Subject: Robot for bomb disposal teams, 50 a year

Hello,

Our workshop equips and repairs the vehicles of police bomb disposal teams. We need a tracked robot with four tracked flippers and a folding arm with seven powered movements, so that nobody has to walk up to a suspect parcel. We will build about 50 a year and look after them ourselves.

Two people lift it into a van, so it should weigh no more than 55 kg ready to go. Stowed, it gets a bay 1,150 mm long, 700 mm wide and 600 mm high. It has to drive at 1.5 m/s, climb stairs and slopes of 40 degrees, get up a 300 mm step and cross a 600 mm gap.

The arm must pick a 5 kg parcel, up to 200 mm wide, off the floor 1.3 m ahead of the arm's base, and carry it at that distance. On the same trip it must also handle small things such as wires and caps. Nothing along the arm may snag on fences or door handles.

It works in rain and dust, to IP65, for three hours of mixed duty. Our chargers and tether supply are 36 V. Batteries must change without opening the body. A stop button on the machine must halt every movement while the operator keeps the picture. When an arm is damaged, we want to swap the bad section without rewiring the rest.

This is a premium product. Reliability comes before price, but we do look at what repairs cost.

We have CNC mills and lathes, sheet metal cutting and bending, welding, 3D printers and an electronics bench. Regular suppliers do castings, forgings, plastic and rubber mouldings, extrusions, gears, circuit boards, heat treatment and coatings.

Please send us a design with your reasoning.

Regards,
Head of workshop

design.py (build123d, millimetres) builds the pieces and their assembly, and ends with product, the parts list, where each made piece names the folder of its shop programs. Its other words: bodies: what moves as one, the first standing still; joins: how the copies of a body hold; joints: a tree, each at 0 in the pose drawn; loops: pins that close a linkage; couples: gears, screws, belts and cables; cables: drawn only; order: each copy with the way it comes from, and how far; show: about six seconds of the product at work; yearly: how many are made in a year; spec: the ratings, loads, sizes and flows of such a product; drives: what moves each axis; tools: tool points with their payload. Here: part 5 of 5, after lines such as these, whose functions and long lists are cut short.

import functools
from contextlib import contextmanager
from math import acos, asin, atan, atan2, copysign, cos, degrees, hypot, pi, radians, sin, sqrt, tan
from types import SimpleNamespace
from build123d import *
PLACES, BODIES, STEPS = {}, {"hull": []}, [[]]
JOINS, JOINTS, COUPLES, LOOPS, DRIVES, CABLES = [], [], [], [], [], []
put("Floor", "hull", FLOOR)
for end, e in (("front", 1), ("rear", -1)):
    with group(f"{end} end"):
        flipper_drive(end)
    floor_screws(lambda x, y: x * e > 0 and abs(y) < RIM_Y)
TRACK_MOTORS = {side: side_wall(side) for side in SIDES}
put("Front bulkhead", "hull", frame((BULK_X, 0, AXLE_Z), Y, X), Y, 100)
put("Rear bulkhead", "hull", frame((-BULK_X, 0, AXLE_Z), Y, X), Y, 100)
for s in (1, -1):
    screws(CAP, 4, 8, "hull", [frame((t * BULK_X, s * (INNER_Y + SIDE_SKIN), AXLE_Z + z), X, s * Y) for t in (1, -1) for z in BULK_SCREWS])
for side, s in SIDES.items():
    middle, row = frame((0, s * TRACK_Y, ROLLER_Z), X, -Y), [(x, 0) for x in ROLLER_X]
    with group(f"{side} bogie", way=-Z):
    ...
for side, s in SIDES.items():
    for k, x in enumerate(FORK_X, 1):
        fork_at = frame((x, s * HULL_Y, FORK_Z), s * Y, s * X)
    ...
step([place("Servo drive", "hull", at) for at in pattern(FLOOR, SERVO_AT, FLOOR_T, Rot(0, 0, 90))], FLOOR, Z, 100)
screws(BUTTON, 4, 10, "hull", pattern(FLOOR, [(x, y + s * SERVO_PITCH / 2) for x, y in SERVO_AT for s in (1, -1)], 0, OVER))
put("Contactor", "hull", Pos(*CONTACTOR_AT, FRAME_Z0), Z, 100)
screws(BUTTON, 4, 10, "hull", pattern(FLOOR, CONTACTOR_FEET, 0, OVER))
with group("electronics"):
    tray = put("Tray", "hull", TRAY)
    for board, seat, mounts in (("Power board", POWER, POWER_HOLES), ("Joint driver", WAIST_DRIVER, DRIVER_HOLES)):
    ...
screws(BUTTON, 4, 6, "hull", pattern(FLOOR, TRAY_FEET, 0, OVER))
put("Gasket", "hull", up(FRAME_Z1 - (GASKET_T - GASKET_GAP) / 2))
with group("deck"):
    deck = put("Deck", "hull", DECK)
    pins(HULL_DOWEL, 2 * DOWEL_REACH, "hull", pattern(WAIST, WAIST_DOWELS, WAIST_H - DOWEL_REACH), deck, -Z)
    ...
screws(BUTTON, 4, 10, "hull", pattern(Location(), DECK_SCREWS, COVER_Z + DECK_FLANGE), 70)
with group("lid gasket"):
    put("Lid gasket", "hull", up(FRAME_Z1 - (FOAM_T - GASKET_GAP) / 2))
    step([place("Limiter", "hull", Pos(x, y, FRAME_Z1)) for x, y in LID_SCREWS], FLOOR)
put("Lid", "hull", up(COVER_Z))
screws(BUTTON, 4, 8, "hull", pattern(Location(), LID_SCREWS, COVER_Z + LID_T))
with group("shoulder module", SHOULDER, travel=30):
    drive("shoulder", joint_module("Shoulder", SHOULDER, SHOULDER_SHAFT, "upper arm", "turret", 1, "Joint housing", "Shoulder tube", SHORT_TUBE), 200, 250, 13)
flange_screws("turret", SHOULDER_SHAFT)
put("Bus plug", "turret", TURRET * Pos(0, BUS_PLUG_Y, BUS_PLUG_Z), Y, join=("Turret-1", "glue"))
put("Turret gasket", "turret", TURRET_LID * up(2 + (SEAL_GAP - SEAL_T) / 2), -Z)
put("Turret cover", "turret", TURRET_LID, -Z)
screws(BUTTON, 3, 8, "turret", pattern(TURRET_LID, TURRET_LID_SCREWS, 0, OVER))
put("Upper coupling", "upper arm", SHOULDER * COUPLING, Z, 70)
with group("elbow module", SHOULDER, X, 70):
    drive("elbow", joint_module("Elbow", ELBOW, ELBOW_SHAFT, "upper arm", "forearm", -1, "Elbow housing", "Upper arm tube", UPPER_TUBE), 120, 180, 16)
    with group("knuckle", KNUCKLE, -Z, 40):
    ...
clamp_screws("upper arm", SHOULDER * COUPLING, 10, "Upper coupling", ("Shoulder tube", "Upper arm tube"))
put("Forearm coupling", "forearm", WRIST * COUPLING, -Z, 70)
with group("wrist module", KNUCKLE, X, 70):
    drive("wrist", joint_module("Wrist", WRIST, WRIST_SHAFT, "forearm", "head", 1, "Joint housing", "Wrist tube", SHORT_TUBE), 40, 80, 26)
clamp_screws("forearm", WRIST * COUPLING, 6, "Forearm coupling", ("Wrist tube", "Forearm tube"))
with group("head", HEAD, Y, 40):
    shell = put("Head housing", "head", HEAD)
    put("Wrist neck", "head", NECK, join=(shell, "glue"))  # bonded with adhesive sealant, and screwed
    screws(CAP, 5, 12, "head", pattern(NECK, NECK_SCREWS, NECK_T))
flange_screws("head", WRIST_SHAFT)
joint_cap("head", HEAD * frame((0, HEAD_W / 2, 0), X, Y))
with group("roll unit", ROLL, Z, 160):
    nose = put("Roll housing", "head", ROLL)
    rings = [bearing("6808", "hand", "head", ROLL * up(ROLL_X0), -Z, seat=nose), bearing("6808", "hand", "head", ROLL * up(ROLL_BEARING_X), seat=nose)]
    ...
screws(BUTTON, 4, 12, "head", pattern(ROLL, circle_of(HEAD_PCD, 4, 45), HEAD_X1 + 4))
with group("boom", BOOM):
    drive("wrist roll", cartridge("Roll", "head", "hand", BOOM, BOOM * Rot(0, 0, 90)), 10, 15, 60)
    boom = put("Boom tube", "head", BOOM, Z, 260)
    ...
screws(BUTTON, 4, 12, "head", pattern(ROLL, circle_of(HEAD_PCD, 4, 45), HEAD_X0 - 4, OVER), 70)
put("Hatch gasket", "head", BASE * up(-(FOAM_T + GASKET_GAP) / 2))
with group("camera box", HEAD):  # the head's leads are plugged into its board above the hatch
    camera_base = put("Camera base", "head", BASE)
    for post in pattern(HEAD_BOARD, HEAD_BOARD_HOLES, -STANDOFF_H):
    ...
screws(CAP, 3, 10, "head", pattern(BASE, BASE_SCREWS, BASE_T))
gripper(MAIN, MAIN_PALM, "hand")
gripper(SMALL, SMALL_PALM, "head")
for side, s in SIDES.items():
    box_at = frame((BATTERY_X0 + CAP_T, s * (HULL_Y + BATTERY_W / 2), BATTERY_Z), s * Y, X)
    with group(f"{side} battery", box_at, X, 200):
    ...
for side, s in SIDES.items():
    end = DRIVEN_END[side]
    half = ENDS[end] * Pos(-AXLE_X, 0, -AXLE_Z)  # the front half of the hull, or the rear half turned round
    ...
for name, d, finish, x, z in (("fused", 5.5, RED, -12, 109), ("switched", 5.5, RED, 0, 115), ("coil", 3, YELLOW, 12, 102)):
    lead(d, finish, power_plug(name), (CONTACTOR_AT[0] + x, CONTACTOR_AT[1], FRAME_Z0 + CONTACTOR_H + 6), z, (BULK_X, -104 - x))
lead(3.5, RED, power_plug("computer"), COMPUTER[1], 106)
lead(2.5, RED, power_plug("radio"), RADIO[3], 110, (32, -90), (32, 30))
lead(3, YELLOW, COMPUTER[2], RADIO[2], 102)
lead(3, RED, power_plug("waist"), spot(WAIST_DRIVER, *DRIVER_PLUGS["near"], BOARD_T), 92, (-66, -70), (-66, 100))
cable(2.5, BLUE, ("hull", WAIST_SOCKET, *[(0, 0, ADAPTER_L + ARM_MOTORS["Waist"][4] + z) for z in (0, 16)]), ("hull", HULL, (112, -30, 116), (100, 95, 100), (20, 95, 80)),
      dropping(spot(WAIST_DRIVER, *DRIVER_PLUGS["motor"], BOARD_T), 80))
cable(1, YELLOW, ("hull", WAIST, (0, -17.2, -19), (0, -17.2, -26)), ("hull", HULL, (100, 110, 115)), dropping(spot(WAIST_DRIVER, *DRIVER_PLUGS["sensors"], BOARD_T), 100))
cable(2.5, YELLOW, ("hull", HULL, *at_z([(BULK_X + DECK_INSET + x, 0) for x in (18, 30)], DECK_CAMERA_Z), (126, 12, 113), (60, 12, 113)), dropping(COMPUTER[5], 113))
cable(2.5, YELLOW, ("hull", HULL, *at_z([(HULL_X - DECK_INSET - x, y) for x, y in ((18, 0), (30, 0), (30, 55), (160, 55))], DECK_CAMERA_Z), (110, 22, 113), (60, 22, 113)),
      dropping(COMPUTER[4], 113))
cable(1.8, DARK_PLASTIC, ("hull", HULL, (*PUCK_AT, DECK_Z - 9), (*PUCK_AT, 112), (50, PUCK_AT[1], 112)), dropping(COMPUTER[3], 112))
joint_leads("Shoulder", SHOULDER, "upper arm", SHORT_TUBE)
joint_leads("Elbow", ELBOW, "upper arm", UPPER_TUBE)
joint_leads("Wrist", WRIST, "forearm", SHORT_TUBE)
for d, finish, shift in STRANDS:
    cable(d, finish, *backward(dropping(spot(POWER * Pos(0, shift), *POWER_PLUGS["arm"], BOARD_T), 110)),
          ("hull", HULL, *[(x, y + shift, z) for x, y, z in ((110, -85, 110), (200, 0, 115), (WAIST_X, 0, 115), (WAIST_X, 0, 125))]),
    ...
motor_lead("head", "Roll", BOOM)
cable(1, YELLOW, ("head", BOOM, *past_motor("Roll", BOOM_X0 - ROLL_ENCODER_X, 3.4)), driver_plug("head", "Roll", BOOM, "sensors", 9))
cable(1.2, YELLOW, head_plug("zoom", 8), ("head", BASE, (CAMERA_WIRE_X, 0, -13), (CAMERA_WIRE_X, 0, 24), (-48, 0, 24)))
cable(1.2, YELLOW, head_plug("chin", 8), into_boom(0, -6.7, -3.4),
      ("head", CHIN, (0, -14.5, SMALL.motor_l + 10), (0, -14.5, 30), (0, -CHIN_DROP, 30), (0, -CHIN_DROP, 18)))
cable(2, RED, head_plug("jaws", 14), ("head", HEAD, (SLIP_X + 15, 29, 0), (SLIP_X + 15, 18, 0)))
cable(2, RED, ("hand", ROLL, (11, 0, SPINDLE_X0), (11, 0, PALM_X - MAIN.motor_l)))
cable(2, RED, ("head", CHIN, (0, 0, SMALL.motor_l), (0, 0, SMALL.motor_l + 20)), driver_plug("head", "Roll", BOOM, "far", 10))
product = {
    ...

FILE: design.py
    # Rails: 36 V battery, two packs in parallel, 40 A fuse; 36 V drives, behind the DC contactor and its precharge, 38 A;
    #   36 V arm motors, from the drives' rail, 10 A fuse; standing 36 V, behind the power button and a 3 A fuse (0.5 A to the arm), for all converters;
    #   12 V 3 A, from the power board, for computer, radio, deck cameras, the servo drives' logic and the contactor's coil;
    #   12 V 0.6 A, from the head board, for the zoom and chin cameras (0.42 A);
    #   for Hall sensors and encoders, 5 V from each servo drive and 3.3 V from each joint driver.
    # Track motors (15 A, 22 A peak) and flipper motors (3 A, 4 A peak), with their brakes, Hall sensors and encoders:
    #   one servo drive each, blue lead; flipper encoders: the flipper's servo drive, yellow lead; servo drives: computer, CAN.
    # Waist, shoulder, elbow, wrist and roll motors (5 A, 6.6 A peak at most), with their brakes and Hall sensors: one joint driver
    #   each (MOSFET bridge, 0.7 W of loss at 5 A), blue lead; their five encoders: the same driver, yellow lead; joint drivers: the arm's bus.
    # Jaw motors (1 A): their built-in drivers; the main one from the head board through the slip ring, the small one from the roll driver.
    # Zoom and chin cameras: a socket each on the head board, whose video switch puts one of them on the video pair;
    #   deck cameras and GNSS aerial: computer; antennas: radio, coaxial leads.
    # Power button: in the standing 36 V, so it switches off every converter and with them the contactor.
    # Stop button: feeds the contactor's coil, the precharge relay and the servo drives' safe torque off, so it cuts every drive and
    #   the brakes close, while cameras and encoders stay on. The computer reads the mirror contact back before it closes the contactor.
    "cables": CABLES,
    "order": STEPS[0],
    "show": [{"move": {"left track": 360, "right track": 360, "front flippers": 77, "rear flippers": 72, "shoulder": 60, "elbow": 60}, "seconds": 1.5},
             {"move": {"shoulder": 135, "elbow": 95, "wrist": -25, "small jaws": -4}, "seconds": 1.5},
             {"move": {"main jaws": -28}, "seconds": 0.7},
             {"move": {"shoulder": 80, "elbow": 110, "wrist": -40, "waist": 60, "wrist roll": 180}, "seconds": 1.5},
             {"move": {"left track": 0, "right track": 0, "waist": -40, "front flippers": 30, "rear flippers": 30}, "seconds": 1.3}],
    "spec": {"grams": 55000, "size": [1010, 604, 525], "volts": 36, "ip": 65, "run_hours": 3,
             "loads": [*[{"joint": joint, "newton_metres": torque} for joint, torque in
                         (("front flippers", 180), ("rear flippers", 180), ("waist", 60), ("shoulder", 200), ("elbow", 120), ("wrist", 40), ("wrist roll", 15))],
                       {"on": "Handle grip-1", "newtons": 290, "way": [0, 0, 1]},
                       {"on": "Rear grip-1", "newtons": 290, "way": [0, 0, 1]},
                       *[{"on": f"{hand} finger-1", "newtons": 50, "way": [0, 0, -1]} for hand in ("Main", "Small")]]},
}
